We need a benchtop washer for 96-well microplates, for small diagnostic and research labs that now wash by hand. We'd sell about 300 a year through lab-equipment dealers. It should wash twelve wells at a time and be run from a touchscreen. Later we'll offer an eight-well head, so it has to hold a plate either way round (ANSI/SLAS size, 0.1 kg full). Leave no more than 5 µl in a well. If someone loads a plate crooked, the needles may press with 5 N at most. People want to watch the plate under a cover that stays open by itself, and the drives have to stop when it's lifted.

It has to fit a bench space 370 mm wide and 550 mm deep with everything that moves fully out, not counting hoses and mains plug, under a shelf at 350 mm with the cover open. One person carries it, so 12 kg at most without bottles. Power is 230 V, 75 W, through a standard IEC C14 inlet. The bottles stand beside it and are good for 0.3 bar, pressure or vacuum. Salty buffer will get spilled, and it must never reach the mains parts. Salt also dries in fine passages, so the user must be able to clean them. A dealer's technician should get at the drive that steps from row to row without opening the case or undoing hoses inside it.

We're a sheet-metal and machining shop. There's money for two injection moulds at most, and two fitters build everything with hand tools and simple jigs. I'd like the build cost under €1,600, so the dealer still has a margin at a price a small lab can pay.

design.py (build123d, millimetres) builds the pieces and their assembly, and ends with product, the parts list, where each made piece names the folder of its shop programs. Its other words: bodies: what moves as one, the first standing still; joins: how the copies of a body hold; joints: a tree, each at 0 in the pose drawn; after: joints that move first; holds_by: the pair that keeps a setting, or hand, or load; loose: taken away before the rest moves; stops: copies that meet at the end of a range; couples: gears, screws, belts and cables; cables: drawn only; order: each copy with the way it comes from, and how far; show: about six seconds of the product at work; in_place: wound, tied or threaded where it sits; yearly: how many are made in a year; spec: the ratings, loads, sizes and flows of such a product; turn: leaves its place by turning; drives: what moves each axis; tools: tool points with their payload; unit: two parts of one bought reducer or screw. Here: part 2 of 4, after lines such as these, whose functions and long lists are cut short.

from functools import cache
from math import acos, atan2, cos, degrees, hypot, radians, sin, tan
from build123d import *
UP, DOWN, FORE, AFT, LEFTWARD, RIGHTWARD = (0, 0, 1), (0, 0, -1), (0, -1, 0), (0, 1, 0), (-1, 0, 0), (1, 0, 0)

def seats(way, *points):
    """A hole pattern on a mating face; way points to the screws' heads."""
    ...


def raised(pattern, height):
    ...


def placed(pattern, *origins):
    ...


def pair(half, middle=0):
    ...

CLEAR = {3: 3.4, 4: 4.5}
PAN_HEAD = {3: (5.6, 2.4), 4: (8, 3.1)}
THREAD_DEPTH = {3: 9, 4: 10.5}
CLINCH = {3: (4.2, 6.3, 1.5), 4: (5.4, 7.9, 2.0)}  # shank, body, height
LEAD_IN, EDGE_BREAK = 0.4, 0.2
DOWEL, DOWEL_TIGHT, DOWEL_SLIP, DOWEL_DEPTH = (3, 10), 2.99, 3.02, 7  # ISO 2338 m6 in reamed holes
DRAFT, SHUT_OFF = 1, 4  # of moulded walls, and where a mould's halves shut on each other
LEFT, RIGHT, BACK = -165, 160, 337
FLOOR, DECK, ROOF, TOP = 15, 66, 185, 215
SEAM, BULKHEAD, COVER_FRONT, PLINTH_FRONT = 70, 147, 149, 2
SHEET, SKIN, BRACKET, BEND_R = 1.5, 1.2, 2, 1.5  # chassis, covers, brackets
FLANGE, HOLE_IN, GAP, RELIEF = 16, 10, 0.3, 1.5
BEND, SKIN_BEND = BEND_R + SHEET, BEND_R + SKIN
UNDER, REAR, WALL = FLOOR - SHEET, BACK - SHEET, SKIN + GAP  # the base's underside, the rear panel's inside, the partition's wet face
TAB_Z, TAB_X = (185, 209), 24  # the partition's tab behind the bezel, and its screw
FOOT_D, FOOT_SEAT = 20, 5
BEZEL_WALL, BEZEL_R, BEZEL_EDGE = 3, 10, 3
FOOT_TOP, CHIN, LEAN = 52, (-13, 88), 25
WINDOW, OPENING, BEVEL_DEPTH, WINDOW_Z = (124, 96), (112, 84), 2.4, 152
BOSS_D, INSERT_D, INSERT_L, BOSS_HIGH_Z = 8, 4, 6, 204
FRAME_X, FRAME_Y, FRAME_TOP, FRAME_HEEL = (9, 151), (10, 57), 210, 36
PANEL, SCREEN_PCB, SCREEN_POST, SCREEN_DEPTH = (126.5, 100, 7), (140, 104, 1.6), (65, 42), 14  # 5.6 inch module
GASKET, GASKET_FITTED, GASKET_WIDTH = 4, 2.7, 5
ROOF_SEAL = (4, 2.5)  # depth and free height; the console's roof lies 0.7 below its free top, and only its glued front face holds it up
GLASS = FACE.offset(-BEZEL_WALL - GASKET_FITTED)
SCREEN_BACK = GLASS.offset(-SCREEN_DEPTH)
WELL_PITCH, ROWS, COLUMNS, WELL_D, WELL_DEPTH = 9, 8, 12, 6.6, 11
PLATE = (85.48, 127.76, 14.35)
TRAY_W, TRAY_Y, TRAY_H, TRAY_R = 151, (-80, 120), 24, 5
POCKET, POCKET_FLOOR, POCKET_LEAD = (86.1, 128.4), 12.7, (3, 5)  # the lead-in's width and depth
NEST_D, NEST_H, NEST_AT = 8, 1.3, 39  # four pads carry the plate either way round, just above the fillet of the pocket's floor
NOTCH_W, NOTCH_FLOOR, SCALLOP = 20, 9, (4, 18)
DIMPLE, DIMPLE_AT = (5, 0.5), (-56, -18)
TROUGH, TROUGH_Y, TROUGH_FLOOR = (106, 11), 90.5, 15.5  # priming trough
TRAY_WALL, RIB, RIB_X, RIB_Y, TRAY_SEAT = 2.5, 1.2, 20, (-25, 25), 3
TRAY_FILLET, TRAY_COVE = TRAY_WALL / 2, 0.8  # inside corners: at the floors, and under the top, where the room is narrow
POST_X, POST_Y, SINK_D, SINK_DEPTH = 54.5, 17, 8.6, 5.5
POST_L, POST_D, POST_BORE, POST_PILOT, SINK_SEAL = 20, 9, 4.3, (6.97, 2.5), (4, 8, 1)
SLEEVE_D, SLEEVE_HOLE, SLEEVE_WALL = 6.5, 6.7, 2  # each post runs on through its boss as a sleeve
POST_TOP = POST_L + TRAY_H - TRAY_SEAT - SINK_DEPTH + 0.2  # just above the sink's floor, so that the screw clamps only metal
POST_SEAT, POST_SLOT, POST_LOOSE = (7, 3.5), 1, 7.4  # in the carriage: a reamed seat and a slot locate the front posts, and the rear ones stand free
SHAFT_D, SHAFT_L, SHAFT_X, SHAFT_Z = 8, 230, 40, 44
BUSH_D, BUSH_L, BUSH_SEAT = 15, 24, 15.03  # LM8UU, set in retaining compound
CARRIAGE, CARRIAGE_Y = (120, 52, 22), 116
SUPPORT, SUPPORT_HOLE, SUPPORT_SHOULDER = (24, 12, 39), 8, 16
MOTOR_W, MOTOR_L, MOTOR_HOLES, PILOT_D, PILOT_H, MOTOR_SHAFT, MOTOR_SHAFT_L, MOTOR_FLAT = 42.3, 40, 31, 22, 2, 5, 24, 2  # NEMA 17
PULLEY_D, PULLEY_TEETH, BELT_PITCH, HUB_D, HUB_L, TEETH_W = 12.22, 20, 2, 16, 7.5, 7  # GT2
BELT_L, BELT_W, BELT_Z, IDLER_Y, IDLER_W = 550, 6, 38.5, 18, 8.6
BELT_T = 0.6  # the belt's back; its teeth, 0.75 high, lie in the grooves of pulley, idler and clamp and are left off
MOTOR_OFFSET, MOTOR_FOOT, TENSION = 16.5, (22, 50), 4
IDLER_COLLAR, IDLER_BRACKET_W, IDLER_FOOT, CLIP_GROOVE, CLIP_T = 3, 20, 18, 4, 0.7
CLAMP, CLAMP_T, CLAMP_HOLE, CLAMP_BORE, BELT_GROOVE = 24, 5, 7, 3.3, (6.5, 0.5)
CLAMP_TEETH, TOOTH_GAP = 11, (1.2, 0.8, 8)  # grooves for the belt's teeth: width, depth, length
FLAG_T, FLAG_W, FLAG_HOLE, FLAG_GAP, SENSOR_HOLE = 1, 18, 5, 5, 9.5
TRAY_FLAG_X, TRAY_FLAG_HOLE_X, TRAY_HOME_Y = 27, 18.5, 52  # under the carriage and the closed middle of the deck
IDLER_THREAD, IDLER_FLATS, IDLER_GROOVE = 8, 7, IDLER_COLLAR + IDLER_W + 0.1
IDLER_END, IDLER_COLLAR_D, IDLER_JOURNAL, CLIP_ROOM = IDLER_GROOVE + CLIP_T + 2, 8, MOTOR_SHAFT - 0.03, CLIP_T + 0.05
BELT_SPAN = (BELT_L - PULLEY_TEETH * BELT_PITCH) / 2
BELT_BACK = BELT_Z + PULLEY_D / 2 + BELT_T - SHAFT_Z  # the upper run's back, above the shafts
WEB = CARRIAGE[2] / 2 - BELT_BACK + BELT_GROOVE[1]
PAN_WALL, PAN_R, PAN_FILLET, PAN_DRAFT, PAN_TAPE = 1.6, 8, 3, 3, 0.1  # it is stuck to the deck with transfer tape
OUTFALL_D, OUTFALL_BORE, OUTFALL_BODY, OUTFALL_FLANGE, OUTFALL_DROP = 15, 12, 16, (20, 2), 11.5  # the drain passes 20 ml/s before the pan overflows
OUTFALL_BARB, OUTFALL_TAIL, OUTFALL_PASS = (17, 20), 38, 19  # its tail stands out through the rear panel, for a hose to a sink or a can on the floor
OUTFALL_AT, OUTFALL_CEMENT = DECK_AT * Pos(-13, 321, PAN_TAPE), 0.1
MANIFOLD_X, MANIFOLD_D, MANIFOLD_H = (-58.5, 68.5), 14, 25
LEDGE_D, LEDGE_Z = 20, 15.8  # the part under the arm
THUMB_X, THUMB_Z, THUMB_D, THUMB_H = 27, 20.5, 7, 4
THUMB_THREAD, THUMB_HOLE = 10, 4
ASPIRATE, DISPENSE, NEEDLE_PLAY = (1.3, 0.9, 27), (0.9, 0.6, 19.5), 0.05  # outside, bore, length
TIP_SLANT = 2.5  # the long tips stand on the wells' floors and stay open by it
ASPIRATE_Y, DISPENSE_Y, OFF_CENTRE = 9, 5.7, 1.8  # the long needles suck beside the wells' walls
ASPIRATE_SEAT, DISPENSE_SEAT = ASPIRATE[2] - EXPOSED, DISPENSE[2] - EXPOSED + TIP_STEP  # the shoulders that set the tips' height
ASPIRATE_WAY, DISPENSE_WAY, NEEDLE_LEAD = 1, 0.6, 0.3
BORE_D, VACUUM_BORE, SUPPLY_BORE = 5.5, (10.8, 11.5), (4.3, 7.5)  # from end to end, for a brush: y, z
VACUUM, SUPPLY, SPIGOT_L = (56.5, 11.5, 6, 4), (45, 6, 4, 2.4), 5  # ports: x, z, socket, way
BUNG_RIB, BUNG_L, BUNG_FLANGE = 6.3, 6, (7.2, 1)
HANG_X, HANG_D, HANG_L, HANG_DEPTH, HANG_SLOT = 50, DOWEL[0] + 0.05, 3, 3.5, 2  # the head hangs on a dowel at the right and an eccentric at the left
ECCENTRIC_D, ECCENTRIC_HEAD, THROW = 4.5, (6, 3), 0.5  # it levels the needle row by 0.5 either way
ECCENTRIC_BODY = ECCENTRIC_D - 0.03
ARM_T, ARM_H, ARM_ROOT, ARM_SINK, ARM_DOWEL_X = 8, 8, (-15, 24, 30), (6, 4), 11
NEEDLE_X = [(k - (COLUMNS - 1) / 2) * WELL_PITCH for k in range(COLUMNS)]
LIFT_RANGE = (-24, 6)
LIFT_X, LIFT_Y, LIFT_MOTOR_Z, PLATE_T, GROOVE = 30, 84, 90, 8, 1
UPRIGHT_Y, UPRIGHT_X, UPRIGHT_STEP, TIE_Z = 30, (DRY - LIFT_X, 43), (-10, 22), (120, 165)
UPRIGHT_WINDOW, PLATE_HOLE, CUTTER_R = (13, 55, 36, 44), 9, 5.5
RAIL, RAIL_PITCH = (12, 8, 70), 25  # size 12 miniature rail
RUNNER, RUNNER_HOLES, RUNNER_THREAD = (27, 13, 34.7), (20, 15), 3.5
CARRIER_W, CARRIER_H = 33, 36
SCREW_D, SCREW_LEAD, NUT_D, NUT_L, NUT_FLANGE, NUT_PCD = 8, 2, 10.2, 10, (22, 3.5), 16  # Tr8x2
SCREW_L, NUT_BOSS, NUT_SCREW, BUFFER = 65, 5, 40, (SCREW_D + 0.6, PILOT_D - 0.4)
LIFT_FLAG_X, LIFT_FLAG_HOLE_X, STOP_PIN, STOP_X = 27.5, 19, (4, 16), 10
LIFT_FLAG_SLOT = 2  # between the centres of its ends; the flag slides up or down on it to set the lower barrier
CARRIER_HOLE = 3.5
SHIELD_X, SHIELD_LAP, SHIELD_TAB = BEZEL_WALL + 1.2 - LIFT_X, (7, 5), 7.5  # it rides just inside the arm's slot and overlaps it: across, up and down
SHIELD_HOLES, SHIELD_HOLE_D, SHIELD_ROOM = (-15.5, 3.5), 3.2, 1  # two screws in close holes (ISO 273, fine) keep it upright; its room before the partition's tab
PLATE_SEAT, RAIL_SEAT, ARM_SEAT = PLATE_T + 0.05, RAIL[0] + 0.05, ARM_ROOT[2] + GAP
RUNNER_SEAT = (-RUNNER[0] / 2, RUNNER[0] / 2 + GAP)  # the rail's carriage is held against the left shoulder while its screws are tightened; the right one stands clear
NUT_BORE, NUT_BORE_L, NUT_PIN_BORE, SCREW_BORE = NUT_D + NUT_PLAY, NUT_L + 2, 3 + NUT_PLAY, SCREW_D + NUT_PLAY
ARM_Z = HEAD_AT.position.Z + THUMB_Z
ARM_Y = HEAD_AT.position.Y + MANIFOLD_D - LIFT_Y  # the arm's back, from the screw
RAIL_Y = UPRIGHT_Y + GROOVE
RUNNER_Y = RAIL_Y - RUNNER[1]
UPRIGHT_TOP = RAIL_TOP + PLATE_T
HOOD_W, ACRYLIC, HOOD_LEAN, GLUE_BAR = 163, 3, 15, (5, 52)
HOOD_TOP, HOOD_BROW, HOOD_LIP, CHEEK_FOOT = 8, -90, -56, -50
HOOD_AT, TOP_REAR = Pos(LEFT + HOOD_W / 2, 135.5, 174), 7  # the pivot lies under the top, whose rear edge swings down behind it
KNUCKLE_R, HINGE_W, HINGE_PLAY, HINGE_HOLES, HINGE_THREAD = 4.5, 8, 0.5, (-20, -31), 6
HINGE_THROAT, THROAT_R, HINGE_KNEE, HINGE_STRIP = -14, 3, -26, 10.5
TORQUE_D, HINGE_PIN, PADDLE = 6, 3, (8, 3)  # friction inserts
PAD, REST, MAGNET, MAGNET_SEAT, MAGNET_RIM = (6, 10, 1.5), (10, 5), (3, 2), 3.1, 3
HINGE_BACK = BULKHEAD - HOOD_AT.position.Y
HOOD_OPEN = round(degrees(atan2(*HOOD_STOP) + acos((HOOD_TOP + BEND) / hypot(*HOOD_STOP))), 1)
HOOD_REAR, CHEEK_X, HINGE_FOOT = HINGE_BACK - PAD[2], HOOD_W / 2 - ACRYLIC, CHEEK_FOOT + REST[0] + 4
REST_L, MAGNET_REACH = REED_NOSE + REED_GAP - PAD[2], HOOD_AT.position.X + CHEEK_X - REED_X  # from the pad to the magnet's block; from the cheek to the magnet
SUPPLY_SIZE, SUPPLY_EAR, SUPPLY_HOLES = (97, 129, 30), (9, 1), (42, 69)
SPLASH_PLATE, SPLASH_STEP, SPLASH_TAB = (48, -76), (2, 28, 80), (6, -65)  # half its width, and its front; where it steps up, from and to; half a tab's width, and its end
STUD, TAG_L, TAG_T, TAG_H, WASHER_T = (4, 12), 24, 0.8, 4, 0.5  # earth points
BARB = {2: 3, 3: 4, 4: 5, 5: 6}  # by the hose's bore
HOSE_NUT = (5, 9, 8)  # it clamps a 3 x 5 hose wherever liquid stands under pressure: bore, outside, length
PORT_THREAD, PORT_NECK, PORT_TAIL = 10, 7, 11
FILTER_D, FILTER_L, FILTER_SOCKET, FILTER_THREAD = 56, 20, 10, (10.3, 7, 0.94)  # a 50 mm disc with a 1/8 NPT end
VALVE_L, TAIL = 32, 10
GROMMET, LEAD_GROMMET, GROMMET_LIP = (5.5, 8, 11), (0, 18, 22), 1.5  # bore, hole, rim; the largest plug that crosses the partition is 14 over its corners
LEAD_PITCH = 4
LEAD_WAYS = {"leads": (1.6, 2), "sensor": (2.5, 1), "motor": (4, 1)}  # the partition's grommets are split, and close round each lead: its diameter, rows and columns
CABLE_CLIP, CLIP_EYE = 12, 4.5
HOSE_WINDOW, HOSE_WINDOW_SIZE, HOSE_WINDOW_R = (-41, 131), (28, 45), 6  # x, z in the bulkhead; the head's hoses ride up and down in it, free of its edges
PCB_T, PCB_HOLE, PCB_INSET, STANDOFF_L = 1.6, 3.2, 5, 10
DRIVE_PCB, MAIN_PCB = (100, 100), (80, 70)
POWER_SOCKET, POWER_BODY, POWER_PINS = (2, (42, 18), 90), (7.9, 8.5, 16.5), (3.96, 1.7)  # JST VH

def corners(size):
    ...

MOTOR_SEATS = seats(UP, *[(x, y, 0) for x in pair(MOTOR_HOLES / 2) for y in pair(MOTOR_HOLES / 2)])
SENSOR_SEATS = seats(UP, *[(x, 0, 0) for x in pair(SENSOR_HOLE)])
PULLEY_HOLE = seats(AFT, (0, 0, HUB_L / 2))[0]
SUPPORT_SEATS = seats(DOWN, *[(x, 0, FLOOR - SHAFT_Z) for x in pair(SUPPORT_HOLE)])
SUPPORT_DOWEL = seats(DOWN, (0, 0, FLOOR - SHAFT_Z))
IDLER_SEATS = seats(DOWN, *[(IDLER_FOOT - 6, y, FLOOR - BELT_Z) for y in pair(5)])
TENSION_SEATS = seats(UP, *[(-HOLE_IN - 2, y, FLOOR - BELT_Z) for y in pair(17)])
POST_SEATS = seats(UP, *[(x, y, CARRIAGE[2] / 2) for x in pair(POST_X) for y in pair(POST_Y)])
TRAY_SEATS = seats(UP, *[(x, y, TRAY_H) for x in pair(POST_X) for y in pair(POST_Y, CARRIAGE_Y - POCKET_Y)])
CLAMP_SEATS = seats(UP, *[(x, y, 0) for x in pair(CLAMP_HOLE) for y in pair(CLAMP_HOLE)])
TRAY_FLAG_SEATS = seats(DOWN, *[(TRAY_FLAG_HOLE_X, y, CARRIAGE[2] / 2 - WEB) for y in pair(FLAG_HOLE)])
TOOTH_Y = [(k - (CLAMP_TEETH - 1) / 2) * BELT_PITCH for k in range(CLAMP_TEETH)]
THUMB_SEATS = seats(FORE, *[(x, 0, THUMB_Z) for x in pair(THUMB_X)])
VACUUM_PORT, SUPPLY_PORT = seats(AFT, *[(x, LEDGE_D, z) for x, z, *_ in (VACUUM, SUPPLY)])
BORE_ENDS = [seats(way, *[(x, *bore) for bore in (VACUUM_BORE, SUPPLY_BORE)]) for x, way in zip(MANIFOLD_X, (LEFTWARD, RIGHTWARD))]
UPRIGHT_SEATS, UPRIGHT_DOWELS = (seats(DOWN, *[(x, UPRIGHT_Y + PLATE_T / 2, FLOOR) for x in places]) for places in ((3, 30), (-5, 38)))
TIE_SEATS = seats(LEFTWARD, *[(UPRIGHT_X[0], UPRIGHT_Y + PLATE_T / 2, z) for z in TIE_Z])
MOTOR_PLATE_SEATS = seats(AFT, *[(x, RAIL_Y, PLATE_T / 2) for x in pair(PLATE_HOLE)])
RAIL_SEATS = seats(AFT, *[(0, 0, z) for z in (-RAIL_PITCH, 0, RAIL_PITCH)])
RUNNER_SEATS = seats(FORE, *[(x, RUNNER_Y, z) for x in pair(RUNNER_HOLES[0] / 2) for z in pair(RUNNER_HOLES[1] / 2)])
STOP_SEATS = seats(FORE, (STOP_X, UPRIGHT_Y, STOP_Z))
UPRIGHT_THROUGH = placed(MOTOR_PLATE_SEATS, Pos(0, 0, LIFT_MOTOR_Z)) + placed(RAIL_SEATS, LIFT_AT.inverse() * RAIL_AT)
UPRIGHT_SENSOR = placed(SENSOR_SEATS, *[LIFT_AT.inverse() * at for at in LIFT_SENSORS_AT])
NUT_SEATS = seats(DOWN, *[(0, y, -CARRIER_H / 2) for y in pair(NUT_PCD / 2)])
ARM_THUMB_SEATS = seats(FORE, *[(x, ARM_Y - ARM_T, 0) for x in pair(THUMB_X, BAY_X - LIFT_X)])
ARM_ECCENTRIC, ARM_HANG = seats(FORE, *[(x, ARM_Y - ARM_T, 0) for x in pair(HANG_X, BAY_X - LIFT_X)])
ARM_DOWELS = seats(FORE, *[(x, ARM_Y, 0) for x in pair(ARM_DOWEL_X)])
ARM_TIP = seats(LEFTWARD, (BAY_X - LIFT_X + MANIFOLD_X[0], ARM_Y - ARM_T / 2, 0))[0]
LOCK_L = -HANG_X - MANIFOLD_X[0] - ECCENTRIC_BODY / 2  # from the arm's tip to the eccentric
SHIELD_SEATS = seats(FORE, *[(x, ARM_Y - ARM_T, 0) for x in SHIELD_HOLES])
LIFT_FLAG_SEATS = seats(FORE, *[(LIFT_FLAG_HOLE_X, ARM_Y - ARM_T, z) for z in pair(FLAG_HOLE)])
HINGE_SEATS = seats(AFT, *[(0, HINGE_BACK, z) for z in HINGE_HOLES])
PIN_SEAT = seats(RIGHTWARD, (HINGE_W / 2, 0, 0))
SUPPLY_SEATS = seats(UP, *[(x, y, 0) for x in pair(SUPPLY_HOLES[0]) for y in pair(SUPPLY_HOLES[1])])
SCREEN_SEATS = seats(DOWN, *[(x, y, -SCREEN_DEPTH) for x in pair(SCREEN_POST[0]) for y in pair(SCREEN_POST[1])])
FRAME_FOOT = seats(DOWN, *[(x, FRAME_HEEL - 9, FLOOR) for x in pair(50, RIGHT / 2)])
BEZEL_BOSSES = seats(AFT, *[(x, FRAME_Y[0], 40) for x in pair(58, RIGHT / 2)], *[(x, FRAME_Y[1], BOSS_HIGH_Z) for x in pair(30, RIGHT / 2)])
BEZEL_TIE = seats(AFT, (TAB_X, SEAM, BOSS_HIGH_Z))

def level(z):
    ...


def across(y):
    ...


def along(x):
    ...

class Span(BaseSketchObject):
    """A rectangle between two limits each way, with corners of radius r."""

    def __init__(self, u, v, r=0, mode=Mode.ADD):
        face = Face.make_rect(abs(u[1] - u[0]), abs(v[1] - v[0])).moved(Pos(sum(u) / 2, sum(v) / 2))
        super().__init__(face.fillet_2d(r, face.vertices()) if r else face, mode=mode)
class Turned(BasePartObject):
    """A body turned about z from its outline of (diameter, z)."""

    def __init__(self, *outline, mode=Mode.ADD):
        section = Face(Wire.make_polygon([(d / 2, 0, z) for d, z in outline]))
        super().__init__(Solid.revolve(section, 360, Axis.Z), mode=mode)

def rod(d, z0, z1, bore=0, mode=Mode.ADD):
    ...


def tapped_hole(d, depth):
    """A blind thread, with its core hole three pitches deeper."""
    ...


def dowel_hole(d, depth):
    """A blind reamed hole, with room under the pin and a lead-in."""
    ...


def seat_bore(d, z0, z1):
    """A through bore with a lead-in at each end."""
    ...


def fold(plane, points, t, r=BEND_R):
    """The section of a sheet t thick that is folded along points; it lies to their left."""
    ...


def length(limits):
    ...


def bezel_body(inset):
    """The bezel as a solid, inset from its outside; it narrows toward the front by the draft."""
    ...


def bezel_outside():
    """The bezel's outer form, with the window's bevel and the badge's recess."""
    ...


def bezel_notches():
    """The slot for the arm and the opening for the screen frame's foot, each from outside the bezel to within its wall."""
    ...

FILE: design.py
@cache
def bezel_room():
    """The room inside the bezel, with its notches."""
    slope = tan(radians(DRAFT))
    with BuildPart() as room:
        add(bezel_body(BEZEL_WALL))
        for boss in BEZEL_BOSSES + BEZEL_TIE:
            depth = boss.position.Y - (BEZEL_WALL if boss.position.Z < FOOT_TOP else CHIN[0] + (boss.position.Z - CHIN[1]) * tan(radians(LEAN)) + BEZEL_WALL + 1)
            with Locations(boss):
                Turned((0, 0), (BOSS_D - 0.5, 0), (BOSS_D - 0.5 + 2 * slope * (depth + 4), -depth - 4), (0, -depth - 4), mode=Mode.SUBTRACT)
                Turned((0, 0), (INSERT_D, 0), (INSERT_D - 1.2 * slope * depth, -depth), (0, -depth))
        add(bezel_notches())
    return room.part


def make_bezel():
    with BuildPart() as bezel:
        add(bezel_outside())
        add(bezel_room(), mode=Mode.SUBTRACT)
    return bezel.part


def make_screen_frame():
    knees = [(y, SCREEN_BACK.origin.Z + (y - SCREEN_BACK.origin.Y) / tan(radians(LEAN))) for y in FRAME_Y]
    with BuildPart() as frame:
        extrude(fold(along(FRAME_X[0]), [(FRAME_Y[1], FRAME_TOP), knees[1], knees[0], (FRAME_Y[0], FLOOR), (FRAME_HEEL, FLOOR)], SHEET), length(FRAME_X))
        with BuildSketch(SCREEN_BACK):
            RectangleRounded(2 * SCREEN_POST[0] - 24, 2 * SCREEN_POST[1], 5)
        extrude(amount=-SHEET, mode=Mode.SUBTRACT)
        with BuildSketch(across(FRAME_Y[0])):
            Span(pair(46, RIGHT / 2), (FLOOR + FLANGE, knees[0][1] - FLANGE), 5)
        with BuildSketch(across(FRAME_Y[1])):  # room for the boss that ties the bezel to the partition
            Span((0, TAB_X + BOSS_D), (BOSS_HIGH_Z - 5, TOP))
        extrude(amount=-SHEET, mode=Mode.SUBTRACT)
        with Locations(*BEZEL_BOSSES, *placed(SCREEN_SEATS, GLASS.location)):
            Hole(CLEAR[3] / 2, BEND)
        with Locations(*FRAME_FOOT):
            Hole(CLINCH[3][0] / 2, BEND)
    return frame.part


def make_screen_gasket():
    with BuildPart() as gasket:
        with BuildSketch():
            RectangleRounded(OPENING[0] + 2 + 2 * GASKET_WIDTH, OPENING[1] + 2 + 2 * GASKET_WIDTH, 2)
            RectangleRounded(OPENING[0] + 2, OPENING[1] + 2, 1, mode=Mode.SUBTRACT)
        extrude(amount=GASKET)
    return gasket.part


def make_roof_seal():
    """It is glued to the top of the bezel's rear edge, and the console's roof comes down on it."""
    with BuildPart() as seal:
        with BuildSketch():
            Span(pair(RIGHT / 2 - SKIN_BEND), (0, ROOF_SEAL[0]))
        extrude(amount=ROOF_SEAL[1])
    return seal.part


def make_splash_plate():
    """It stands on the supply's front ears. The upright covers the left half, so the plate is low there and the lift motor's lead passes over it."""
    (half, front), (step, low, high), (tab, end), ear = SPLASH_PLATE, SPLASH_STEP, SPLASH_TAB, SUPPLY_EAR[1]
    with BuildPart() as plate:
        with BuildSketch(across(front + SHEET)):
            Span(pair(half), (ear + BEND, low))
            Span((step, half), (ear + BEND, high))
        extrude(amount=SHEET)
        for x in pair(SUPPLY_HOLES[0]):
            extrude(fold(along(x - tab), [(front, FLANGE), (front, ear), (end, ear)], SHEET), 2 * tab)
        with Locations(*SUPPLY_SEATS[::2]):
            Hole(CLEAR[3] / 2)
    return plate.part


def make_screen():
    with BuildPart() as screen:
        Box(*PANEL, align=(Align.CENTER, Align.CENTER, Align.MAX))
    return screen.part


def make_screen_board():
    back = -PANEL[2] - SCREEN_PCB[2]
    with BuildPart() as board:
        with BuildSketch(level(back)):
            RectangleRounded(*SCREEN_PCB[:2], 2)
        extrude(amount=SCREEN_PCB[2])
        with BuildSketch(level(back)):
            Span((-35, -15), (-10, 10))
            Span((-5, 15), (-25, -15))
            Span((14, 26), (22, 28))
        extrude(amount=-4)
        with Locations(*SCREEN_SEATS):
            rod(6, -SCREEN_DEPTH - back, 0, bore=3)
    return board.part


# The tray


def tray_hollow(x, y, r, floor, inset):
    """A drafted hollow in the tray's top, rounded at its floor; seen from below, the round is a wall larger."""
    with BuildPart() as hollow:
        with BuildSketch(level(floor - inset)):
            Span((x[0] - inset, x[1] + inset), (y[0] - inset, y[1] + inset), r + inset)
        extrude(amount=TRAY_H - floor + inset, taper=-DRAFT)
        fillet(hollow.faces().sort_by(Axis.Z)[0].edges(), TRAY_FILLET + inset)
    return hollow.part


def tray_body(inset):
    """The tray as a solid with its pockets, pads, notches and trough, inset from the outside."""
    hollows = [(pair(POCKET[0] / 2), pair(POCKET[1] / 2), 2, POCKET_FLOOR),
               (pair(POCKET[1] / 2), pair(POCKET[0] / 2), 2, POCKET_FLOOR),
               ((POCKET[0] / 2 + 1, TRAY_W / 2 + NOTCH_W), pair(NOTCH_W / 2), NOTCH_W / 2 - 1, NOTCH_FLOOR),
               (pair(SCALLOP[0], -POCKET[1] / 2), pair(SCALLOP[1] / 2), 3, POCKET_FLOOR),
               (pair(TROUGH[0] / 2), pair(TROUGH[1] / 2, TROUGH_Y), 2, TROUGH_FLOOR)]
    with BuildPart() as body:
        with BuildSketch():
            Span(pair(TRAY_W / 2 - inset), (TRAY_Y[0] + inset, TRAY_Y[1] - inset), TRAY_R - inset)
        extrude(amount=TRAY_H - inset, taper=DRAFT)
        for hollow in hollows:
            add(tray_hollow(*hollow, inset), mode=Mode.SUBTRACT)
        for x, y, r, _ in hollows[:2]:
            with BuildSketch(level(TRAY_H - POCKET_LEAD[1])):
                Span((x[0] - inset, x[1] + inset), (y[0] - inset, y[1] + inset), r + inset)
            extrude(amount=POCKET_LEAD[1], taper=-degrees(atan2(*POCKET_LEAD)), mode=Mode.SUBTRACT)
        with Locations((0, 0, POCKET_FLOOR - inset)), GridLocations(2 * NEST_AT, 2 * NEST_AT, 2, 2):
            Turned((0, 0), (NEST_D + 2 * (NEST_H - inset), 0), (NEST_D - 2 * inset, NEST_H), (0, NEST_H))
        with Locations(*TRAY_SEATS):
            Turned((0, -SINK_DEPTH - inset), (SINK_D + 2 * inset, -SINK_DEPTH - inset), (SINK_D + 2 * inset + GAP, 0), (0, 0), mode=Mode.SUBTRACT)
    return body.part


@cache
def tray_outside():
    with BuildPart() as outside:
        add(tray_body(0))
        fillet(outside.faces().sort_by(Axis.Z)[-1].outer_wire().edges(), 0.6)
        with Locations((*DIMPLE_AT, POCKET_FLOOR)):
            Turned((0, 0), (DIMPLE[0], 0), (DIMPLE[0] - 2 * DIMPLE[1], -DIMPLE[1]), (0, -DIMPLE[1]), mode=Mode.SUBTRACT)
    return outside.part


@cache
def tray_room():
    """The room under the tray, between its ribs and bosses, and the holes for the posts."""
    rise = TRAY_H - TRAY_SEAT
    root, boss = RIB / 2 + rise * tan(radians(DRAFT)), SLEEVE_HOLE + 2 * SLEEVE_WALL
    with BuildPart() as room:
        add(tray_body(TRAY_WALL))
        fillet(room.faces().filter_by(Plane.XY).group_by(Axis.Z)[-1].edges(), TRAY_COVE)
        for plane, places in ((Plane.XZ, (*pair(POST_X), *pair(RIB_X))), (Plane.YZ, RIB_Y)):
            with BuildSketch(plane), Locations(*[(u, TRAY_SEAT) for u in places]):
                Polygon((-RIB / 2, 1), (RIB / 2, 1), (root, rise), (-root, rise), align=None)
            extrude(amount=length(TRAY_Y), both=True, mode=Mode.SUBTRACT)
        with Locations(*TRAY_SEATS):
            Turned((0, -rise), (boss, -rise), (boss + 2 * root - RIB, 0), (0, 0), mode=Mode.SUBTRACT)
            Turned((0, -rise), (SLEEVE_HOLE + GAP, -rise), (SLEEVE_HOLE, -SINK_DEPTH), (0, -SINK_DEPTH))
    return room.part


def make_tray():
    with BuildPart() as tray:
        add(tray_outside())
        add(tray_room(), mode=Mode.SUBTRACT)
    return tray.part


def make_tray_post():
    """Pilot, spacer and sleeve in one. The four are bonded into the tray in a jig that holds them true to its pocket, and lift off with it."""
    pilot, long = POST_PILOT
    with BuildPart() as post:
        Turned((POST_BORE, -long), (pilot - 2 * LEAD_IN, -long), (pilot, LEAD_IN - long), (pilot, 0), (POST_D, 0), (POST_D, POST_L),
               (SLEEVE_D, POST_L), (SLEEVE_D, POST_TOP - EDGE_BREAK), (SLEEVE_D - 2 * EDGE_BREAK, POST_TOP), (POST_BORE, POST_TOP))
    return post.part


def make_microplate():
    wide, long, high = PLATE
    with BuildPart() as plate:
        with BuildSketch():
            RectangleRounded(wide, long, 3.18)
        extrude(amount=2.4)
        with BuildSketch():
            RectangleRounded(wide - 3, long - 3, 2)
        extrude(amount=high)
        with BuildSketch():
            RectangleRounded(wide - 5, long - 5, 1)
        extrude(amount=high - 1, mode=Mode.SUBTRACT)
        with GridLocations(WELL_PITCH, WELL_PITCH, ROWS, COLUMNS):
            rod(WELL_D + 1.4, high - WELL_DEPTH - 1, high - 1)
            rod(WELL_D, high - WELL_DEPTH, high, mode=Mode.SUBTRACT)
    return plate.part


def make_carriage():
    wide, long, high = CARRIAGE
    with BuildPart() as carriage:
        with BuildSketch(Plane.XZ):
            Span(pair(wide / 2), (high / 2 - WEB, high / 2))
            Span(pair(BELT_GROOVE[0] / 2), (0, BELT_BACK), mode=Mode.SUBTRACT)
            with Locations(*[(x, 0) for x in pair(SHAFT_X)]):
                Rectangle(high, high)
        extrude(amount=long / 2, both=True)
        with Locations(*seats(AFT, *[(x, 0, 0) for x in pair(SHAFT_X)])):
            seat_bore(BUSH_SEAT, -long / 2, long / 2)
        for pattern, d in ((POST_SEATS, 4), (TRAY_FLAG_SEATS, 3), (raised(CLAMP_SEATS, high / 2), CLAMP_BORE)):
            with Locations(*pattern):
                Hole(d / 2, WEB)
        with BuildSketch(level(high / 2)):
            with Locations((-POST_X, -POST_Y)):
                Circle(POST_SEAT[0] / 2)
            with Locations((POST_X, -POST_Y)):
                SlotCenterToCenter(POST_SLOT, POST_SEAT[0])
            with Locations(*[(x, POST_Y) for x in pair(POST_X)]):
                Circle(POST_LOOSE / 2)
        extrude(amount=-POST_SEAT[1], mode=Mode.SUBTRACT)
    return carriage.part


def make_shaft_support():
    wide, thick, high = SUPPORT
    foot, top, neck = FLOOR - SHAFT_Z, FLOOR - SHAFT_Z + high, SHAFT_D
    with BuildPart() as support:
        with BuildSketch(Plane.XZ):
            Polygon((-wide / 2, foot), (wide / 2, foot), (wide / 2, foot + SUPPORT_SHOULDER), (neck, top), (-neck, top), (-wide / 2, foot + SUPPORT_SHOULDER), align=None)
        extrude(amount=thick / 2, both=True)
        with Locations(*seats(AFT, (0, 0, 0))):
            seat_bore(SHAFT_D, -thick / 2, thick / 2)
        rod(4, 0, top, mode=Mode.SUBTRACT)
        with Locations(*SUPPORT_SEATS):
            tapped_hole(3, THREAD_DEPTH[3])
        with Locations(*SUPPORT_DOWEL):
            dowel_hole(DOWEL_TIGHT, DOWEL_DEPTH)
    return support.part


def make_motor_bracket():
    foot, half = FLOOR - BELT_Z, MOTOR_FOOT[1] / 2
    with BuildPart() as bracket:
        extrude(fold(across(half), [(-MOTOR_FOOT[0], foot), (0, foot), (0, MOTOR_W / 2)], BRACKET, BRACKET), 2 * half)
        with Locations(Plane((0, 0, 0), FORE, LEFTWARD)):
            Hole(PILOT_D / 2 + 0.15, BEND)
            with Locations(*MOTOR_SEATS):
                Hole(CLEAR[3] / 2, BEND)
        with BuildSketch(level(foot)), Locations(*[(s.position.X, s.position.Y) for s in TENSION_SEATS]):
            SlotCenterToCenter(TENSION, CLEAR[3], rotation=90)
        extrude(amount=BRACKET, mode=Mode.SUBTRACT)
    return bracket.part


def make_idler_bracket():
    foot, half = FLOOR - BELT_Z, IDLER_BRACKET_W / 2
    with BuildPart() as bracket:
        extrude(fold(across(half), [(0, half), (0, foot), (IDLER_FOOT, foot)], BRACKET, BRACKET), 2 * half)
        fillet(bracket.edges().filter_by(Axis.X).group_by(Axis.Z)[-1], half / 2)
        with Locations(*seats(LEFTWARD, (0, 0, 0))):
            Hole(4.1 / 2, BEND)
        with Locations(*IDLER_SEATS):
            Hole(CLINCH[3][0] / 2, BEND)
    return bracket.part


def make_idler_pin():
    with BuildPart() as pin:
        Turned((0, -IDLER_THREAD), (4 - 2 * LEAD_IN, -IDLER_THREAD), (4, LEAD_IN - IDLER_THREAD), (4, 0), (IDLER_COLLAR_D, 0), (IDLER_COLLAR_D, IDLER_COLLAR),
               (IDLER_JOURNAL, IDLER_COLLAR), (IDLER_JOURNAL, IDLER_END - LEAD_IN), (IDLER_JOURNAL - 2 * LEAD_IN, IDLER_END), (0, IDLER_END))
        rod(IDLER_COLLAR_D, IDLER_GROOVE, IDLER_GROOVE + CLIP_ROOM, bore=CLIP_GROOVE, mode=Mode.SUBTRACT)
        with BuildSketch(), Locations(*[(x, 0) for x in pair(IDLER_FLATS)]):  # spanner flats
            Rectangle(IDLER_FLATS, IDLER_COLLAR_D)
        extrude(amount=IDLER_COLLAR, mode=Mode.SUBTRACT)
    return pin.part


def make_belt_clamp():
    wide, deep, long = TOOTH_GAP
    with BuildPart() as clamp:
        with BuildSketch():
            RectangleRounded(CLAMP, CLAMP, 2)
        extrude(amount=-CLAMP_T)
        with BuildSketch(), Locations(*[(0, y) for y in TOOTH_Y]):
            SlotOverall(long, wide)
        extrude(amount=-deep, mode=Mode.SUBTRACT)
        with Locations(*CLAMP_SEATS):
            Hole(3 / 2)
    return clamp.part


def make_tray_flag():
    top, outside = CARRIAGE[2] / 2 - WEB, TRAY_FLAG_X + FLAG_T / 2
    with BuildPart() as flag:
        extrude(fold(across(FLAG_W / 2), [(outside, FLOOR + FLAG_GAP - SHAFT_Z), (outside, top), (TRAY_FLAG_HOLE_X - FLAG_HOLE, top)], FLAG_T, FLAG_T), FLAG_W)
        with Locations(*TRAY_FLAG_SEATS):
            Hole(CLEAR[3] / 2, BEND)
    return flag.part


# The lift


def make_upright():
    face, (step_x, step_z) = UPRIGHT_Y, UPRIGHT_STEP
    with BuildPart() as upright:
        with BuildSketch(across(face + PLATE_T)):
            Span(UPRIGHT_X, (FLOOR, UPRIGHT_TOP))
            Span((UPRIGHT_X[0] - 10, step_x), (0, step_z), CUTTER_R, mode=Mode.SUBTRACT)
            with Locations(UPRIGHT_WINDOW[:2]):
                RectangleRounded(*UPRIGHT_WINDOW[2:], 6, mode=Mode.SUBTRACT)
        extrude(amount=PLATE_T)
        with BuildSketch(across(face + GROOVE)):  # seats of the motor plate and the rail
            Span((UPRIGHT_X[0] - 1, UPRIGHT_X[1] + 1), (LIFT_MOTOR_Z, LIFT_MOTOR_Z + PLATE_SEAT))
            with Locations((0, UPRIGHT_TOP)):
                SlotCenterToCenter(2 * (RAIL[2] + PLATE_T), RAIL_SEAT, rotation=90)
        extrude(amount=GROOVE, mode=Mode.SUBTRACT)
        for pattern, d in ((UPRIGHT_THROUGH, CLEAR[4]), (UPRIGHT_SENSOR, 3), (STOP_SEATS, STOP_PIN[0])):
            with Locations(*pattern):
                Hole(d / 2, PLATE_T)
        with Locations(*UPRIGHT_SEATS):
            tapped_hole(4, THREAD_DEPTH[4])
        with Locations(*TIE_SEATS):
            tapped_hole(3, THREAD_DEPTH[3])
        with Locations(*UPRIGHT_DOWELS):
            dowel_hole(DOWEL_TIGHT, DOWEL_DEPTH)
    return upright.part


def make_motor_plate():
    with BuildPart() as plate:
        with BuildSketch() as outline:
            Span(pair(MOTOR_W // 2), (-(MOTOR_W // 2), RAIL_Y))
            fillet(outline.vertices().group_by(Axis.Y)[0], 4)
        extrude(amount=PLATE_T)
        seat_bore(PILOT_D, 0, PLATE_T)
        with Locations(*MOTOR_SEATS):
            Hole(CLEAR[3] / 2)
        with Locations(*MOTOR_PLATE_SEATS):
            tapped_hole(4, THREAD_DEPTH[4])
    return plate.part


def make_carrier():
    """It rests on the lead nut by its weight, and keeps the nut from turning by two pins that slide in it."""
    with BuildPart() as carrier:
        with BuildSketch(level(-CARRIER_H / 2)):
            Span(pair(CARRIER_W / 2), (ARM_Y - GROOVE, RUNNER_Y + GROOVE))
            Span(RUNNER_SEAT, (RUNNER_Y, RUNNER_Y + GROOVE), mode=Mode.SUBTRACT)
        extrude(amount=CARRIER_H)
        with BuildSketch(across(ARM_Y)):
            Rectangle(CARRIER_W, ARM_SEAT)
        extrude(amount=GROOVE, mode=Mode.SUBTRACT)
        Hole(SCREW_BORE / 2)
        with Locations(*seats(DOWN, (0, 0, -CARRIER_H / 2))):
            Turned((0, 0), (NUT_BORE + 2 * LEAD_IN, 0), (NUT_BORE, -LEAD_IN), (NUT_BORE, -NUT_BORE_L), (0, -NUT_BORE_L), mode=Mode.SUBTRACT)
        with BuildSketch(level(-CARRIER_H / 2)):  # the pins' holes are open to the nut's seat
            SlotCenterToCenter(NUT_PCD, NUT_PIN_BORE, rotation=90)
        extrude(amount=NUT_BORE_L, mode=Mode.SUBTRACT)
        with Locations(*NUT_SEATS):
            Hole(NUT_PIN_BORE / 2)
        with Locations(*RUNNER_SEATS):
            Hole(CARRIER_HOLE / 2)
        with Locations(*ARM_DOWELS):
            dowel_hole(DOWEL_SLIP, DOWEL[1] / 2)
    return carrier.part


def make_arm():
    left, right, high = ARM_ROOT
    neck = left - ARM_H
    with BuildPart() as arm:
        with BuildSketch(across(ARM_Y)) as outline:
            Span((ARM_TIP.position.X, neck), pair(ARM_H / 2))
            Polygon((neck, -ARM_H / 2), (left, -high / 2), (right, -high / 2), (right, high / 2), (left, high / 2), (neck, ARM_H / 2), align=None)
            tip, throat, *root = outline.vertices().group_by(Axis.X)
            fillet(throat, ARM_H)
            fillet(tip + root[0] + root[1], 1)
        extrude(amount=ARM_T)
        with Locations(*raised(RUNNER_SEATS, RUNNER_Y - ARM_Y + ARM_T)):
            CounterBoreHole(CLEAR[3] / 2, ARM_SINK[0] / 2, ARM_SINK[1])
        with Locations(*LIFT_FLAG_SEATS, *SHIELD_SEATS, *ARM_THUMB_SEATS):
            Hole(3 / 2)
        with Locations(*ARM_DOWELS, ARM_HANG):
            Hole(DOWEL_TIGHT / 2)
        with Locations(ARM_ECCENTRIC):
            Hole(ECCENTRIC_D / 2)
        with Locations(ARM_TIP):
            Hole(3 / 2, LOCK_L + ECCENTRIC_BODY / 2)
    return arm.part

def make_eccentric():
    """Turned by its knurled head, it raises or lowers the manifold's left end; a set screw in the arm's tip then locks it."""
    head, high = ECCENTRIC_HEAD
    with BuildPart() as pin:
        Turned((0, -ARM_T), (ECCENTRIC_BODY, -ARM_T), (ECCENTRIC_BODY, 0), (head, 0), (head, high - LEAD_IN), (head - 2 * LEAD_IN, high), (0, high))
        with Locations((THROW, 0, -ARM_T)):
            Turned((0, 0), (DOWEL[0], 0), (DOWEL[0], GAP - HANG_L), (DOWEL[0] - 2 * GAP, -HANG_L), (0, -HANG_L))
    return pin.part


def make_lift_flag():
    front, outside = ARM_Y - ARM_T - FLAG_T, LIFT_FLAG_X + FLAG_T / 2
    with BuildPart() as flag:
        extrude(fold(level(-FLAG_W / 2), [(LIFT_FLAG_HOLE_X - FLAG_HOLE, front), (outside, front), (outside, UPRIGHT_Y - FLAG_GAP)], FLAG_T, FLAG_T), FLAG_W)
        with BuildSketch(across(front + FLAG_T)), Locations(*[(s.position.X, s.position.Z) for s in LIFT_FLAG_SEATS]):
            SlotCenterToCenter(LIFT_FLAG_SLOT, CLEAR[3], rotation=90)
        extrude(amount=FLAG_T, mode=Mode.SUBTRACT)
    return flag.part


def make_splash_shield():
    """It straddles the arm and covers the arm's slot at every height, without touching it."""
    front, half = ARM_Y - ARM_T, length(LIFT_RANGE) + ARM_H / 2 + SHIELD_LAP[1]
    fore, aft, root = front - RELIEF - SHIELD_LAP[0], ARM_Y + SHIELD_LAP[0], front - 2 * FLAG_T
    with BuildPart() as shield:
        with BuildSketch(along(SHIELD_X)):
            Span((fore, aft), pair(half), 2)
            Span((SEAM - LIFT_Y - SHIELD_ROOM, aft + 2), (TAB_Z[0] - ARM_Z - LIFT_RANGE[1] - RELIEF, half + 2), 1, mode=Mode.SUBTRACT)  # room for the partition's tab
            Span((root, aft), pair(ARM_H / 2 + FLAG_T), mode=Mode.SUBTRACT)
            with Locations(*[(root, z) for z in pair((ARM_H + FLAG_T) / 2)]):  # reliefs
                SlotCenterToCenter(FLAG_T, FLAG_T, mode=Mode.SUBTRACT)
        extrude(amount=FLAG_T)
        extrude(fold(level(-ARM_H / 2), [(SHIELD_TAB, front), (SHIELD_X, front), (SHIELD_X, fore)], FLAG_T, FLAG_T), ARM_H)
        with Locations(*SHIELD_SEATS):
            Hole(SHIELD_HOLE_D / 2, BEND)
    return shield.part


# The wash head


def make_manifold():
    with BuildPart() as manifold:
        with BuildSketch(along(MANIFOLD_X[0])):
            Span((0, LEDGE_D), (0, MANIFOLD_H))
            Span((MANIFOLD_D - ARM_T, LEDGE_D), (LEDGE_Z, MANIFOLD_H), mode=Mode.SUBTRACT)
        extrude(amount=length(MANIFOLD_X))
        with Locations(*BORE_ENDS[1]):
            seat_bore(BORE_D, -length(MANIFOLD_X), 0)
        for y, needle, seat, way, (_, z) in ((ASPIRATE_Y, ASPIRATE, ASPIRATE_SEAT, ASPIRATE_WAY, VACUUM_BORE), (DISPENSE_Y, DISPENSE, DISPENSE_SEAT, DISPENSE_WAY, SUPPLY_BORE)):
            d = needle[0] + NEEDLE_PLAY
            with Locations(*[(x, y, 0) for x in NEEDLE_X]):
                Turned((0, 0), (d + 2 * NEEDLE_LEAD, 0), (d, NEEDLE_LEAD), (d, seat), (way, seat), (way, z - 1), (0, z - 1), mode=Mode.SUBTRACT)
        for port, (_, _, socket, way), (y, _) in ((VACUUM_PORT, VACUUM, VACUUM_BORE), (SUPPLY_PORT, SUPPLY, SUPPLY_BORE)):
            with Locations(port):
                Turned((0, 0), (socket, 0), (socket, -SPIGOT_L), (way, -SPIGOT_L), (way, y - LEDGE_D), (0, y - LEDGE_D), mode=Mode.SUBTRACT)
        with Locations(*THUMB_SEATS):
            Hole(THUMB_HOLE / 2)
        with BuildSketch(across(MANIFOLD_D - ARM_T)):
            with Locations((HANG_X, THUMB_Z)):
                Circle(HANG_D / 2)
            with Locations((-HANG_X, THUMB_Z)):
                SlotCenterToCenter(HANG_SLOT, HANG_D)
        extrude(amount=HANG_DEPTH, mode=Mode.SUBTRACT)
    return manifold.part


def needle(outside, bore, long):
    with BuildPart() as tube:
        with BuildSketch():
            Circle(outside / 2)
            Circle(bore / 2, mode=Mode.SUBTRACT)
        extrude(amount=long)
    return tube.part


def make_aspirate_needle():
    with BuildPart() as slanted:
        add(needle(*ASPIRATE))
        split(bisect_by=Plane((-ASPIRATE[0] / 2, 0, -0.001), z_dir=(-sin(radians(TIP_SLANT)), 0, cos(radians(TIP_SLANT)))))
    return slanted.part


def make_dispense_needle():
    return needle(*DISPENSE)


def make_thumb_screw():
    with BuildPart() as screw:
        Turned((0, -MANIFOLD_D), (3 - 2 * LEAD_IN, -MANIFOLD_D), (3, LEAD_IN - MANIFOLD_D), (3, 0), (THUMB_D, 0), (THUMB_D, THUMB_H - LEAD_IN),
               (THUMB_D - 2 * LEAD_IN, THUMB_H), (0, THUMB_H))
    return screw.part


# The hood


def hood_front(z):
    """y of the hood's front at height z."""
    return HOOD_BROW - (HOOD_TOP - z) * tan(radians(HOOD_LEAN))


def make_hood():
    with BuildPart() as hood:
        extrude(fold(along(-CHEEK_X), [(TOP_REAR, HOOD_TOP), (HOOD_BROW, HOOD_TOP), (hood_front(HOOD_LIP), HOOD_LIP)], ACRYLIC, ACRYLIC), 2 * CHEEK_X)
    return hood.part


def make_left_cheek():
    with BuildPart() as cheek:
        with BuildSketch(Plane.YZ) as outline:
            Polygon((HOOD_REAR, CHEEK_FOOT), (HOOD_REAR, HOOD_TOP / 2), (TOP_REAR, HOOD_TOP), (HOOD_BROW, HOOD_TOP), (hood_front(CHEEK_FOOT), CHEEK_FOOT), align=None)
            fillet(outline.vertices().sort_by_distance((HOOD_BROW, HOOD_TOP))[0], 2 * ACRYLIC)
            fillet(outline.vertices().group_by(Axis.Y)[0], 1)
            SlotOverall(PADDLE[0] + GAP, PADDLE[1] + GAP, mode=Mode.SUBTRACT)
        extrude(amount=ACRYLIC / 2, both=True)
    return cheek.part


def make_right_cheek():
    """The left cheek with a notch that lets it swing off the arm at any height."""
    arm_back, arm_top = LIFT_Y + ARM_Y - HOOD_AT.position.Y, ARM_Z + LIFT_RANGE[1] + ARM_H / 2 - HOOD_AT.position.Z
    with BuildPart() as cheek:
        add(make_left_cheek())
        with BuildSketch(Plane.YZ) as notch:
            Span((arm_back - ARM_T - 2, 0), (HOOD_LIP, arm_top + 2))
            Circle(round(hypot(arm_back, arm_top)) - 2, mode=Mode.SUBTRACT)
            fillet(notch.vertices().group_by(Axis.Y)[-1], 2)
        extrude(amount=ACRYLIC, both=True, mode=Mode.SUBTRACT)
    return cheek.part


def make_glue_bar():
    with BuildPart() as bar:
        with BuildSketch():
            Rectangle(*GLUE_BAR)
        extrude(amount=GLUE_BAR[0])
    return bar.part


def make_hood_rest():
    with BuildPart() as rest:
        with BuildSketch():
            RectangleRounded(REST_L, REST[0], 1)
        extrude(amount=REST[1] / 2, both=True)
    return rest.part


def make_magnet_block():
    """It reaches from the right cheek to the reed's axis; its origin is the magnet's face."""
    with BuildPart() as block:
        with BuildSketch() as outline:
            Span((-MAGNET_RIM, MAGNET_REACH), pair(REST[0] / 2))
            fillet(outline.vertices().group_by(Axis.X)[0], 1)
        extrude(amount=-REST[1])
        Turned((0, 0), (MAGNET_SEAT, 0), (MAGNET_SEAT, -MAGNET[1]), (0, -MAGNET[1] - 0.3 * MAGNET_SEAT), mode=Mode.SUBTRACT)
    return block.part


def make_hinge():
    """A gooseneck: the rear edge of the hood's top swings into its throat."""
    lean, strip = radians(HOOD_OPEN - 90), HINGE_BACK - HINGE_STRIP
    nape = (KNUCKLE_R * cos(lean), -KNUCKLE_R * sin(lean))
    throat = (nape[0] + (HINGE_THROAT - nape[1]) * tan(lean), HINGE_THROAT)
    with BuildPart() as hinge:
        with BuildSketch(Plane.YZ) as outline:
            with BuildLine():
                Polyline((-KNUCKLE_R, 0), (-KNUCKLE_R, HINGE_KNEE), (strip, HINGE_FOOT), (HINGE_BACK, HINGE_FOOT), (HINGE_BACK, HINGE_THROAT), throat, nape)
                ThreePointArc(nape, (0, KNUCKLE_R), (-KNUCKLE_R, 0))
            make_face()
            fillet(outline.vertices().sort_by_distance(throat)[0], THROAT_R)
        extrude(amount=HINGE_W / 2, both=True)
        with Locations(*PIN_SEAT):
            seat_bore(TORQUE_D, -HINGE_W, 0)
        with Locations(*HINGE_SEATS):
            tapped_hole(3, HINGE_THREAD)
    return hinge.part


# The boards


def bare_board(size):
    with BuildPart() as board:
        with BuildSketch():
            Rectangle(*size)
        extrude(amount=PCB_T)
        with Locations(*corners(size)):
            Hole(PCB_HOLE / 2)
    return board.part


def make_drive_board():
    with BuildPart() as board:
        add(bare_board(DRIVE_PCB))
        with Locations(POWER_SOCKET[1]), GridLocations(0, POWER_PINS[0], 1, 2):
            Hole(POWER_PINS[1] / 2)
    return board.part


def make_main_board():
    return bare_board(MAIN_PCB)


# Bought fasteners


@cache
def pan_screw(d, long):
    head, high = PAN_HEAD[d]
    with BuildPart() as screw:
        Turned((0, -long), (d - 0.7, -long), (d, 0.35 - long), (d, 0), (head, 0), (head, 0.45 * high), (0.6 * head, high), (0, high))
        with BuildSketch(level(high)):
            Rectangle(0.5 * head, 0.12 * head)
            Rectangle(0.12 * head, 0.5 * head)
        extrude(amount=-high / 2, mode=Mode.SUBTRACT)
    return screw.part


@cache
def cap_screw(d, long):
    head, key = {3: (5.5, 2.5), 4: (7, 3)}[d]
    with BuildPart() as screw:
        Turned((0, -long), (d - 0.7, -long), (d, 0.35 - long), (d, 0), (head, 0), (head, 0.9 * d), (0.9 * head, d), (0, d))
        with BuildSketch(level(d)):
            RegularPolygon(key / 2, 6, major_radius=False)
        extrude(amount=-0.55 * d, mode=Mode.SUBTRACT)
    return screw.part


@cache
def set_screw(d, long):
    with BuildPart() as screw:
        Turned((0, -long), (0.77 * d, -long), (d, 0.12 * d - long), (d, 0), (0, 0))
        with BuildSketch():
            RegularPolygon(d / 4, 6, major_radius=False)
        extrude(amount=-d / 2, mode=Mode.SUBTRACT)
    return screw.part


@cache
def hex_nut(d, flats, high):
    with BuildPart() as nut:
        with BuildSketch():
            RegularPolygon(flats / 2, 6, major_radius=False)
            Circle(d / 2, mode=Mode.SUBTRACT)
        extrude(amount=high)
    return nut.part


def make_stop_nut():
    with BuildPart() as nut:
        add(hex_nut(4, 7, 3.2))
        rod(6.6, 3.2, 5, bore=4)
    return nut.part


@cache
def ring(bore, d, high):
    with BuildPart() as part:
        rod(d, 0, high, bore)
    return part.part


@cache
def dowel(d, long):
    with BuildPart() as pin:
        Turned((0, 0), (d - 2 * LEAD_IN, 0), (d, LEAD_IN), (d, long - LEAD_IN), (d - 2 * LEAD_IN, long), (0, long))
    return pin.part


@cache
def grooved_pin(d, long):
    """The leading half, from z = 0, is swelled by its grooves."""
    with BuildPart() as pin:
        add(dowel(d, long))
        rod(d + 0.04, 1, long / 2)
    return pin.part


@cache
def clinch_nut(d):
    shank, body, high = CLINCH[d]
    with BuildPart() as nut:
        Turned((d, -0.9), (shank, -0.9), (shank, 0), (body, 0), (body, high), (d, high))
    return nut.part


def make_insert():
    with BuildPart() as insert:
        rod(INSERT_D, -INSERT_L, 0, bore=3)
    return insert.part


def make_clip():
    with BuildPart() as clip:
        with BuildSketch():
            Circle(4.5)
            Circle(CLIP_GROOVE / 2, mode=Mode.SUBTRACT)
            Span((0, 5), pair(1.7), mode=Mode.SUBTRACT)
        extrude(amount=CLIP_T)
    return clip.part


def make_foot():
    with BuildPart() as foot:
        Turned((CLEAR[4], 0), (FOOT_D, 0), (FOOT_D - 3, UNDER), (10, UNDER), (10, FOOT_SEAT), (CLEAR[4], FOOT_SEAT))
    return foot.part


@cache
def grommet(bore, hole, rim):
    with BuildPart() as part:
        Turned((bore, -GROMMET_LIP), (rim - 2, -GROMMET_LIP), (rim, 0), (hole, 0), (hole, SHEET), (rim, SHEET), (rim - 2, SHEET + GROMMET_LIP), (bore, SHEET + GROMMET_LIP))
    return part.part


@cache
def lead_grommet(kind):
    d, rows = LEAD_WAYS[kind]
    with BuildPart() as part:
        add(grommet(*LEAD_GROMMET))
        with GridLocations(LEAD_PITCH, LEAD_PITCH, rows, rows):
            Hole(d / 2)
    return part.part


def make_hose_grommet():
    wide, high = HOSE_WINDOW_SIZE
    with BuildPart() as part:
        for z, thick, grown, mode in ((-GROMMET_LIP, GROMMET_LIP, GROMMET_LIP, Mode.ADD), (0, SHEET, 0, Mode.ADD), (SHEET, GROMMET_LIP, GROMMET_LIP, Mode.ADD),
                                      (-GROMMET_LIP, SHEET + 2 * GROMMET_LIP, -GROMMET_LIP, Mode.SUBTRACT)):
            with BuildSketch(level(z)):
                RectangleRounded(wide + 2 * grown, high + 2 * grown, HOSE_WINDOW_R + grown)
            extrude(amount=thick, mode=mode)
    return part.part


def make_earth_tag():
    with BuildPart() as tag:
        with BuildSketch():
            Circle(4)
            Rectangle(TAG_L, 4)
            Circle(4.3 / 2, mode=Mode.SUBTRACT)
        extrude(amount=TAG_T)
        with BuildSketch(), Locations(*[(x, 0) for x in pair((TAG_L - 5) / 2)]):
            Rectangle(5, 4)
        extrude(amount=TAG_H)
    return tag.part


def make_cable_clip():
    with BuildPart() as clip:
        with BuildSketch():
            RectangleRounded(CABLE_CLIP, CABLE_CLIP, 1)
        extrude(amount=1.5)
        with BuildSketch(Plane.YZ):
            Span(pair(3.5), (0, CLIP_EYE))
            with Locations((0, CLIP_EYE)):
                Circle(3.5)
                Circle(2.2, mode=Mode.SUBTRACT)
            Span(pair(0.9), (CLIP_EYE, 2 * CLIP_EYE), mode=Mode.SUBTRACT)
        extrude(amount=2.5, both=True)
    return clip.part


# Bought drive parts


def make_motor(shaft):
    with BuildPart() as motor:
        with BuildSketch() as outline:
            Rectangle(MOTOR_W, MOTOR_W)
            chamfer(outline.vertices(), 4)
        extrude(amount=-MOTOR_L)
        rod(PILOT_D - 0.04, 0, PILOT_H)
        with BuildSketch(level(-MOTOR_L + 1)):  # the lead's plug
            Span(pair(8), (MOTOR_W / 2, MOTOR_W / 2 + 5))
        extrude(amount=8)
        rod(shaft + 0.06, 2 - MOTOR_L, PILOT_H, mode=Mode.SUBTRACT)
        rod(26.4, 7.9 - MOTOR_L, -7.9, mode=Mode.SUBTRACT)
        with Locations(*MOTOR_SEATS):
            Hole(3 / 2, 5)
    return motor.part


def make_rotor():
    with BuildPart() as rotor:
        rod(MOTOR_SHAFT - 0.02, 3 - MOTOR_L, MOTOR_SHAFT_L)
        rod(26, 8 - MOTOR_L, -8)
        with BuildSketch(level(4)):
            Span(pair(MOTOR_SHAFT), (MOTOR_FLAT, MOTOR_SHAFT))
        extrude(amount=MOTOR_SHAFT_L, mode=Mode.SUBTRACT)
    return rotor.part


def toothed_rim(z):
    with BuildSketch(level(z)) as rim:
        Circle(PULLEY_D / 2)
        with PolarLocations(PULLEY_D / 2 - 0.2, PULLEY_TEETH):
            Circle(0.55, mode=Mode.SUBTRACT)
    return rim.sketch


def make_pulley():
    with BuildPart() as pulley:
        rod(HUB_D, 0, HUB_L)
        extrude(toothed_rim(HUB_L), TEETH_W)
        rod(HUB_D, HUB_L + TEETH_W, HUB_L + TEETH_W + 1.5)
        Hole(MOTOR_SHAFT / 2)
        with Locations(PULLEY_HOLE):
            rod(3, 0, HUB_D, mode=Mode.SUBTRACT)
    return pulley.part


def make_idler():
    rim = (IDLER_W - TEETH_W) / 2
    with BuildPart() as idler:
        extrude(toothed_rim(rim), TEETH_W)
        rod(HUB_D, 0.2, rim)
        rod(HUB_D, IDLER_W - rim, IDLER_W - 0.2)
        Turned((0, 0), (7.1, 0), (7.1, 1.95), (9.1, 1.95), (9.1, IDLER_W - 1.95), (7.1, IDLER_W - 1.95), (7.1, IDLER_W), (0, IDLER_W), mode=Mode.SUBTRACT)
    return idler.part


def make_idler_race():
    with BuildPart() as race:
        rod(7, 0, IDLER_W, bore=MOTOR_SHAFT)
        rod(9, 2, IDLER_W - 2, bore=MOTOR_SHAFT)
    return race.part


def make_belt():
    with BuildPart() as belt:
        with BuildSketch(Plane.YZ):
            SlotCenterToCenter(BELT_SPAN, PULLEY_D + 2 * BELT_T)
            SlotCenterToCenter(BELT_SPAN, PULLEY_D, mode=Mode.SUBTRACT)
        extrude(amount=BELT_W / 2, both=True)
    return belt.part


def make_sensor():
    with BuildPart() as sensor:
        with BuildSketch():
            SlotOverall(25, 6.4)
        extrude(amount=3)
        with BuildSketch(Plane.XZ):
            Span(pair(6.2), (0, 10.8))
            Span(pair(1.6), (3.5, 11), mode=Mode.SUBTRACT)
        extrude(amount=3.2, both=True)
        with Locations(*SENSOR_SEATS):
            Hole(3.2 / 2)
    return sensor.part


def rail_section(z, play):
    with BuildSketch(level(z)) as section:
        Span(pair(RAIL[0] / 2 + play), (-RAIL[1] - play, 0))
        with Locations(*[(x, -5.6) for x in pair(RAIL[0] / 2)]):
            Circle(1.2 - play, mode=Mode.SUBTRACT)
    return section.sketch


def make_rail():
    with BuildPart() as rail:
        extrude(rail_section(-RAIL[2] / 2, 0), RAIL[2])
        with Locations(*RAIL_SEATS):
            Hole(4 / 2, 6.5)
    return rail.part


def make_runner():
    wide, high, long = RUNNER
    with BuildPart() as runner:
        with BuildSketch(level(-long / 2)):
            Span(pair(wide / 2), (-high, -3), 0.5)
        extrude(amount=long)
        extrude(rail_section(-long / 2, 0.03), long, mode=Mode.SUBTRACT)
        with Locations(*placed(RUNNER_SEATS, Pos(0, -RAIL_Y, 0))):
            Hole(3 / 2, RUNNER_THREAD)
    return runner.part


def make_lead_screw():
    """The lift motor's rotor, whose shaft is the screw."""
    with BuildPart() as screw:
        rod(SCREW_D - 0.02, 3 - MOTOR_L, SCREW_L)
        rod(26, 8 - MOTOR_L, -8)
    return screw.part


def make_lead_nut():
    with BuildPart() as nut:
        rod(NUT_FLANGE[0], -NUT_FLANGE[1], 0)
        rod(NUT_D, -NUT_BOSS, NUT_L)
        Hole(SCREW_D / 2 + 0.03)
        with PolarLocations(NUT_PCD / 2, 4):
            Hole(3 / 2)
    return nut.part


def make_torque_insert():
    with BuildPart() as barrel:
        rod(TORQUE_D + 0.08, -HINGE_W, 0)  # over its knurl
        rod(HINGE_PIN + 0.04, 1 - HINGE_W, 0, mode=Mode.SUBTRACT)
        rod(HINGE_PIN + 1.1, 1 - HINGE_W, -1.95, mode=Mode.SUBTRACT)
    return barrel.part


def make_hinge_pin():
    with BuildPart() as pin:
        rod(HINGE_PIN, -2, HINGE_PLAY)
        rod(HINGE_PIN + 1, 1.05 - HINGE_W, -2)  # the drum that the friction clips grip
        with BuildSketch(level(HINGE_PLAY)):
            SlotOverall(*PADDLE)
        extrude(amount=ACRYLIC)
    return pin.part


# Bought parts for liquids and air


def barb(d, root, long):
    """A hose tail along z from root; long is negative if it points down."""
    return Turned((0, root), (0.85 * d, root), (0.85 * d, root + 0.5 * long), (d, root + 0.5 * long), (0.8 * d, root + long), (0, root + long))


def hose_nut(root, way):
    """The nut that clamps a hose on its tail; way is 1 if it points up, -1 if down."""
    bore, d, long = HOSE_NUT
    return Turned((0, root), (d, root), (d, root + way * (long - 1)), (d - 2, root + way * long), (bore, root + way * long), (bore, root + way), (0, root + way))


def head_barb(socket, hose):
    with BuildPart() as fitting:
        rod(socket + 2, 0, 3)
        rod(socket - 0.05, -SPIGOT_L, 0)
        barb(BARB[hose], 3, 10)
        Hole(0.6 * BARB[hose] / 2)
    return fitting.part


@cache
def hose_port(hose, clamped=False):
    with BuildPart() as fitting:
        with BuildSketch(level(SHEET)):
            RegularPolygon(7, 6, major_radius=False)
        extrude(amount=4)
        rod(PORT_THREAD, -PORT_NECK, SHEET)
        barb(BARB[hose], SHEET + 4, PORT_TAIL)
        barb(BARB[hose], -PORT_NECK, -PORT_TAIL)
        if clamped:
            hose_nut(SHEET + 4, 1)
            hose_nut(-PORT_NECK, -1)
        Hole(0.6 * BARB[hose] / 2)
    return fitting.part


def make_filter_port():
    d, deep, _ = FILTER_THREAD
    with BuildPart() as fitting:
        with BuildSketch(level(SHEET)):
            RegularPolygon(8, 6, major_radius=False)
        extrude(amount=FILTER_SOCKET)
        rod(PORT_THREAD, -PORT_NECK, SHEET)
        barb(BARB[5], -PORT_NECK, -PORT_TAIL)
        rod(d, SHEET + FILTER_SOCKET - deep - 1, SHEET + FILTER_SOCKET, mode=Mode.SUBTRACT)
        Hole(0.6 * BARB[5] / 2)
    return fitting.part


def make_filter():
    d, deep, _ = FILTER_THREAD
    with BuildPart() as disc:
        Turned((0, -deep), (d, -deep), (d, 0), (14, 0), (14, 6), (FILTER_D, 9), (FILTER_D, 15), (9, 18), (9, FILTER_L), (0, FILTER_L))
        barb(BARB[5], FILTER_L, TAIL)
        Hole(0.6 * BARB[5] / 2)
    return disc.part


def make_bung():
    flange, high = BUNG_FLANGE
    with BuildPart() as bung:
        Turned((0, high), (flange, high), (flange, 0), (BORE_D, 0), (BUNG_RIB, -1), (BUNG_RIB, 1.5 - BUNG_L), (BORE_D - 0.5, -BUNG_L), (0, -BUNG_L))
    return bung.part


def make_outfall():
    """An elbow whose spigot ends flush with the pan's floor, with room for cement round it and on its flange."""
    (flange, thick), (d, long), low = OUTFALL_FLANGE, OUTFALL_BARB, -OUTFALL_DROP - OUTFALL_BODY / 2
    spigot = OUTFALL_D - OUTFALL_CEMENT
    with BuildPart() as elbow:
        Turned((0, PAN_WALL), (spigot, PAN_WALL), (spigot, -OUTFALL_CEMENT), (flange, -OUTFALL_CEMENT), (flange, -thick), (OUTFALL_BODY, -thick), (OUTFALL_BODY, low), (0, low))
        with Locations(*seats(AFT, (0, 0, -OUTFALL_DROP))):
            rod(0.85 * d, 0, OUTFALL_TAIL - long)
            barb(d, OUTFALL_TAIL - long, long)
            rod(OUTFALL_BORE, 0, OUTFALL_TAIL, mode=Mode.SUBTRACT)
        rod(OUTFALL_BORE + 0.5, low + 1.8, PAN_WALL, mode=Mode.SUBTRACT)
    return elbow.part
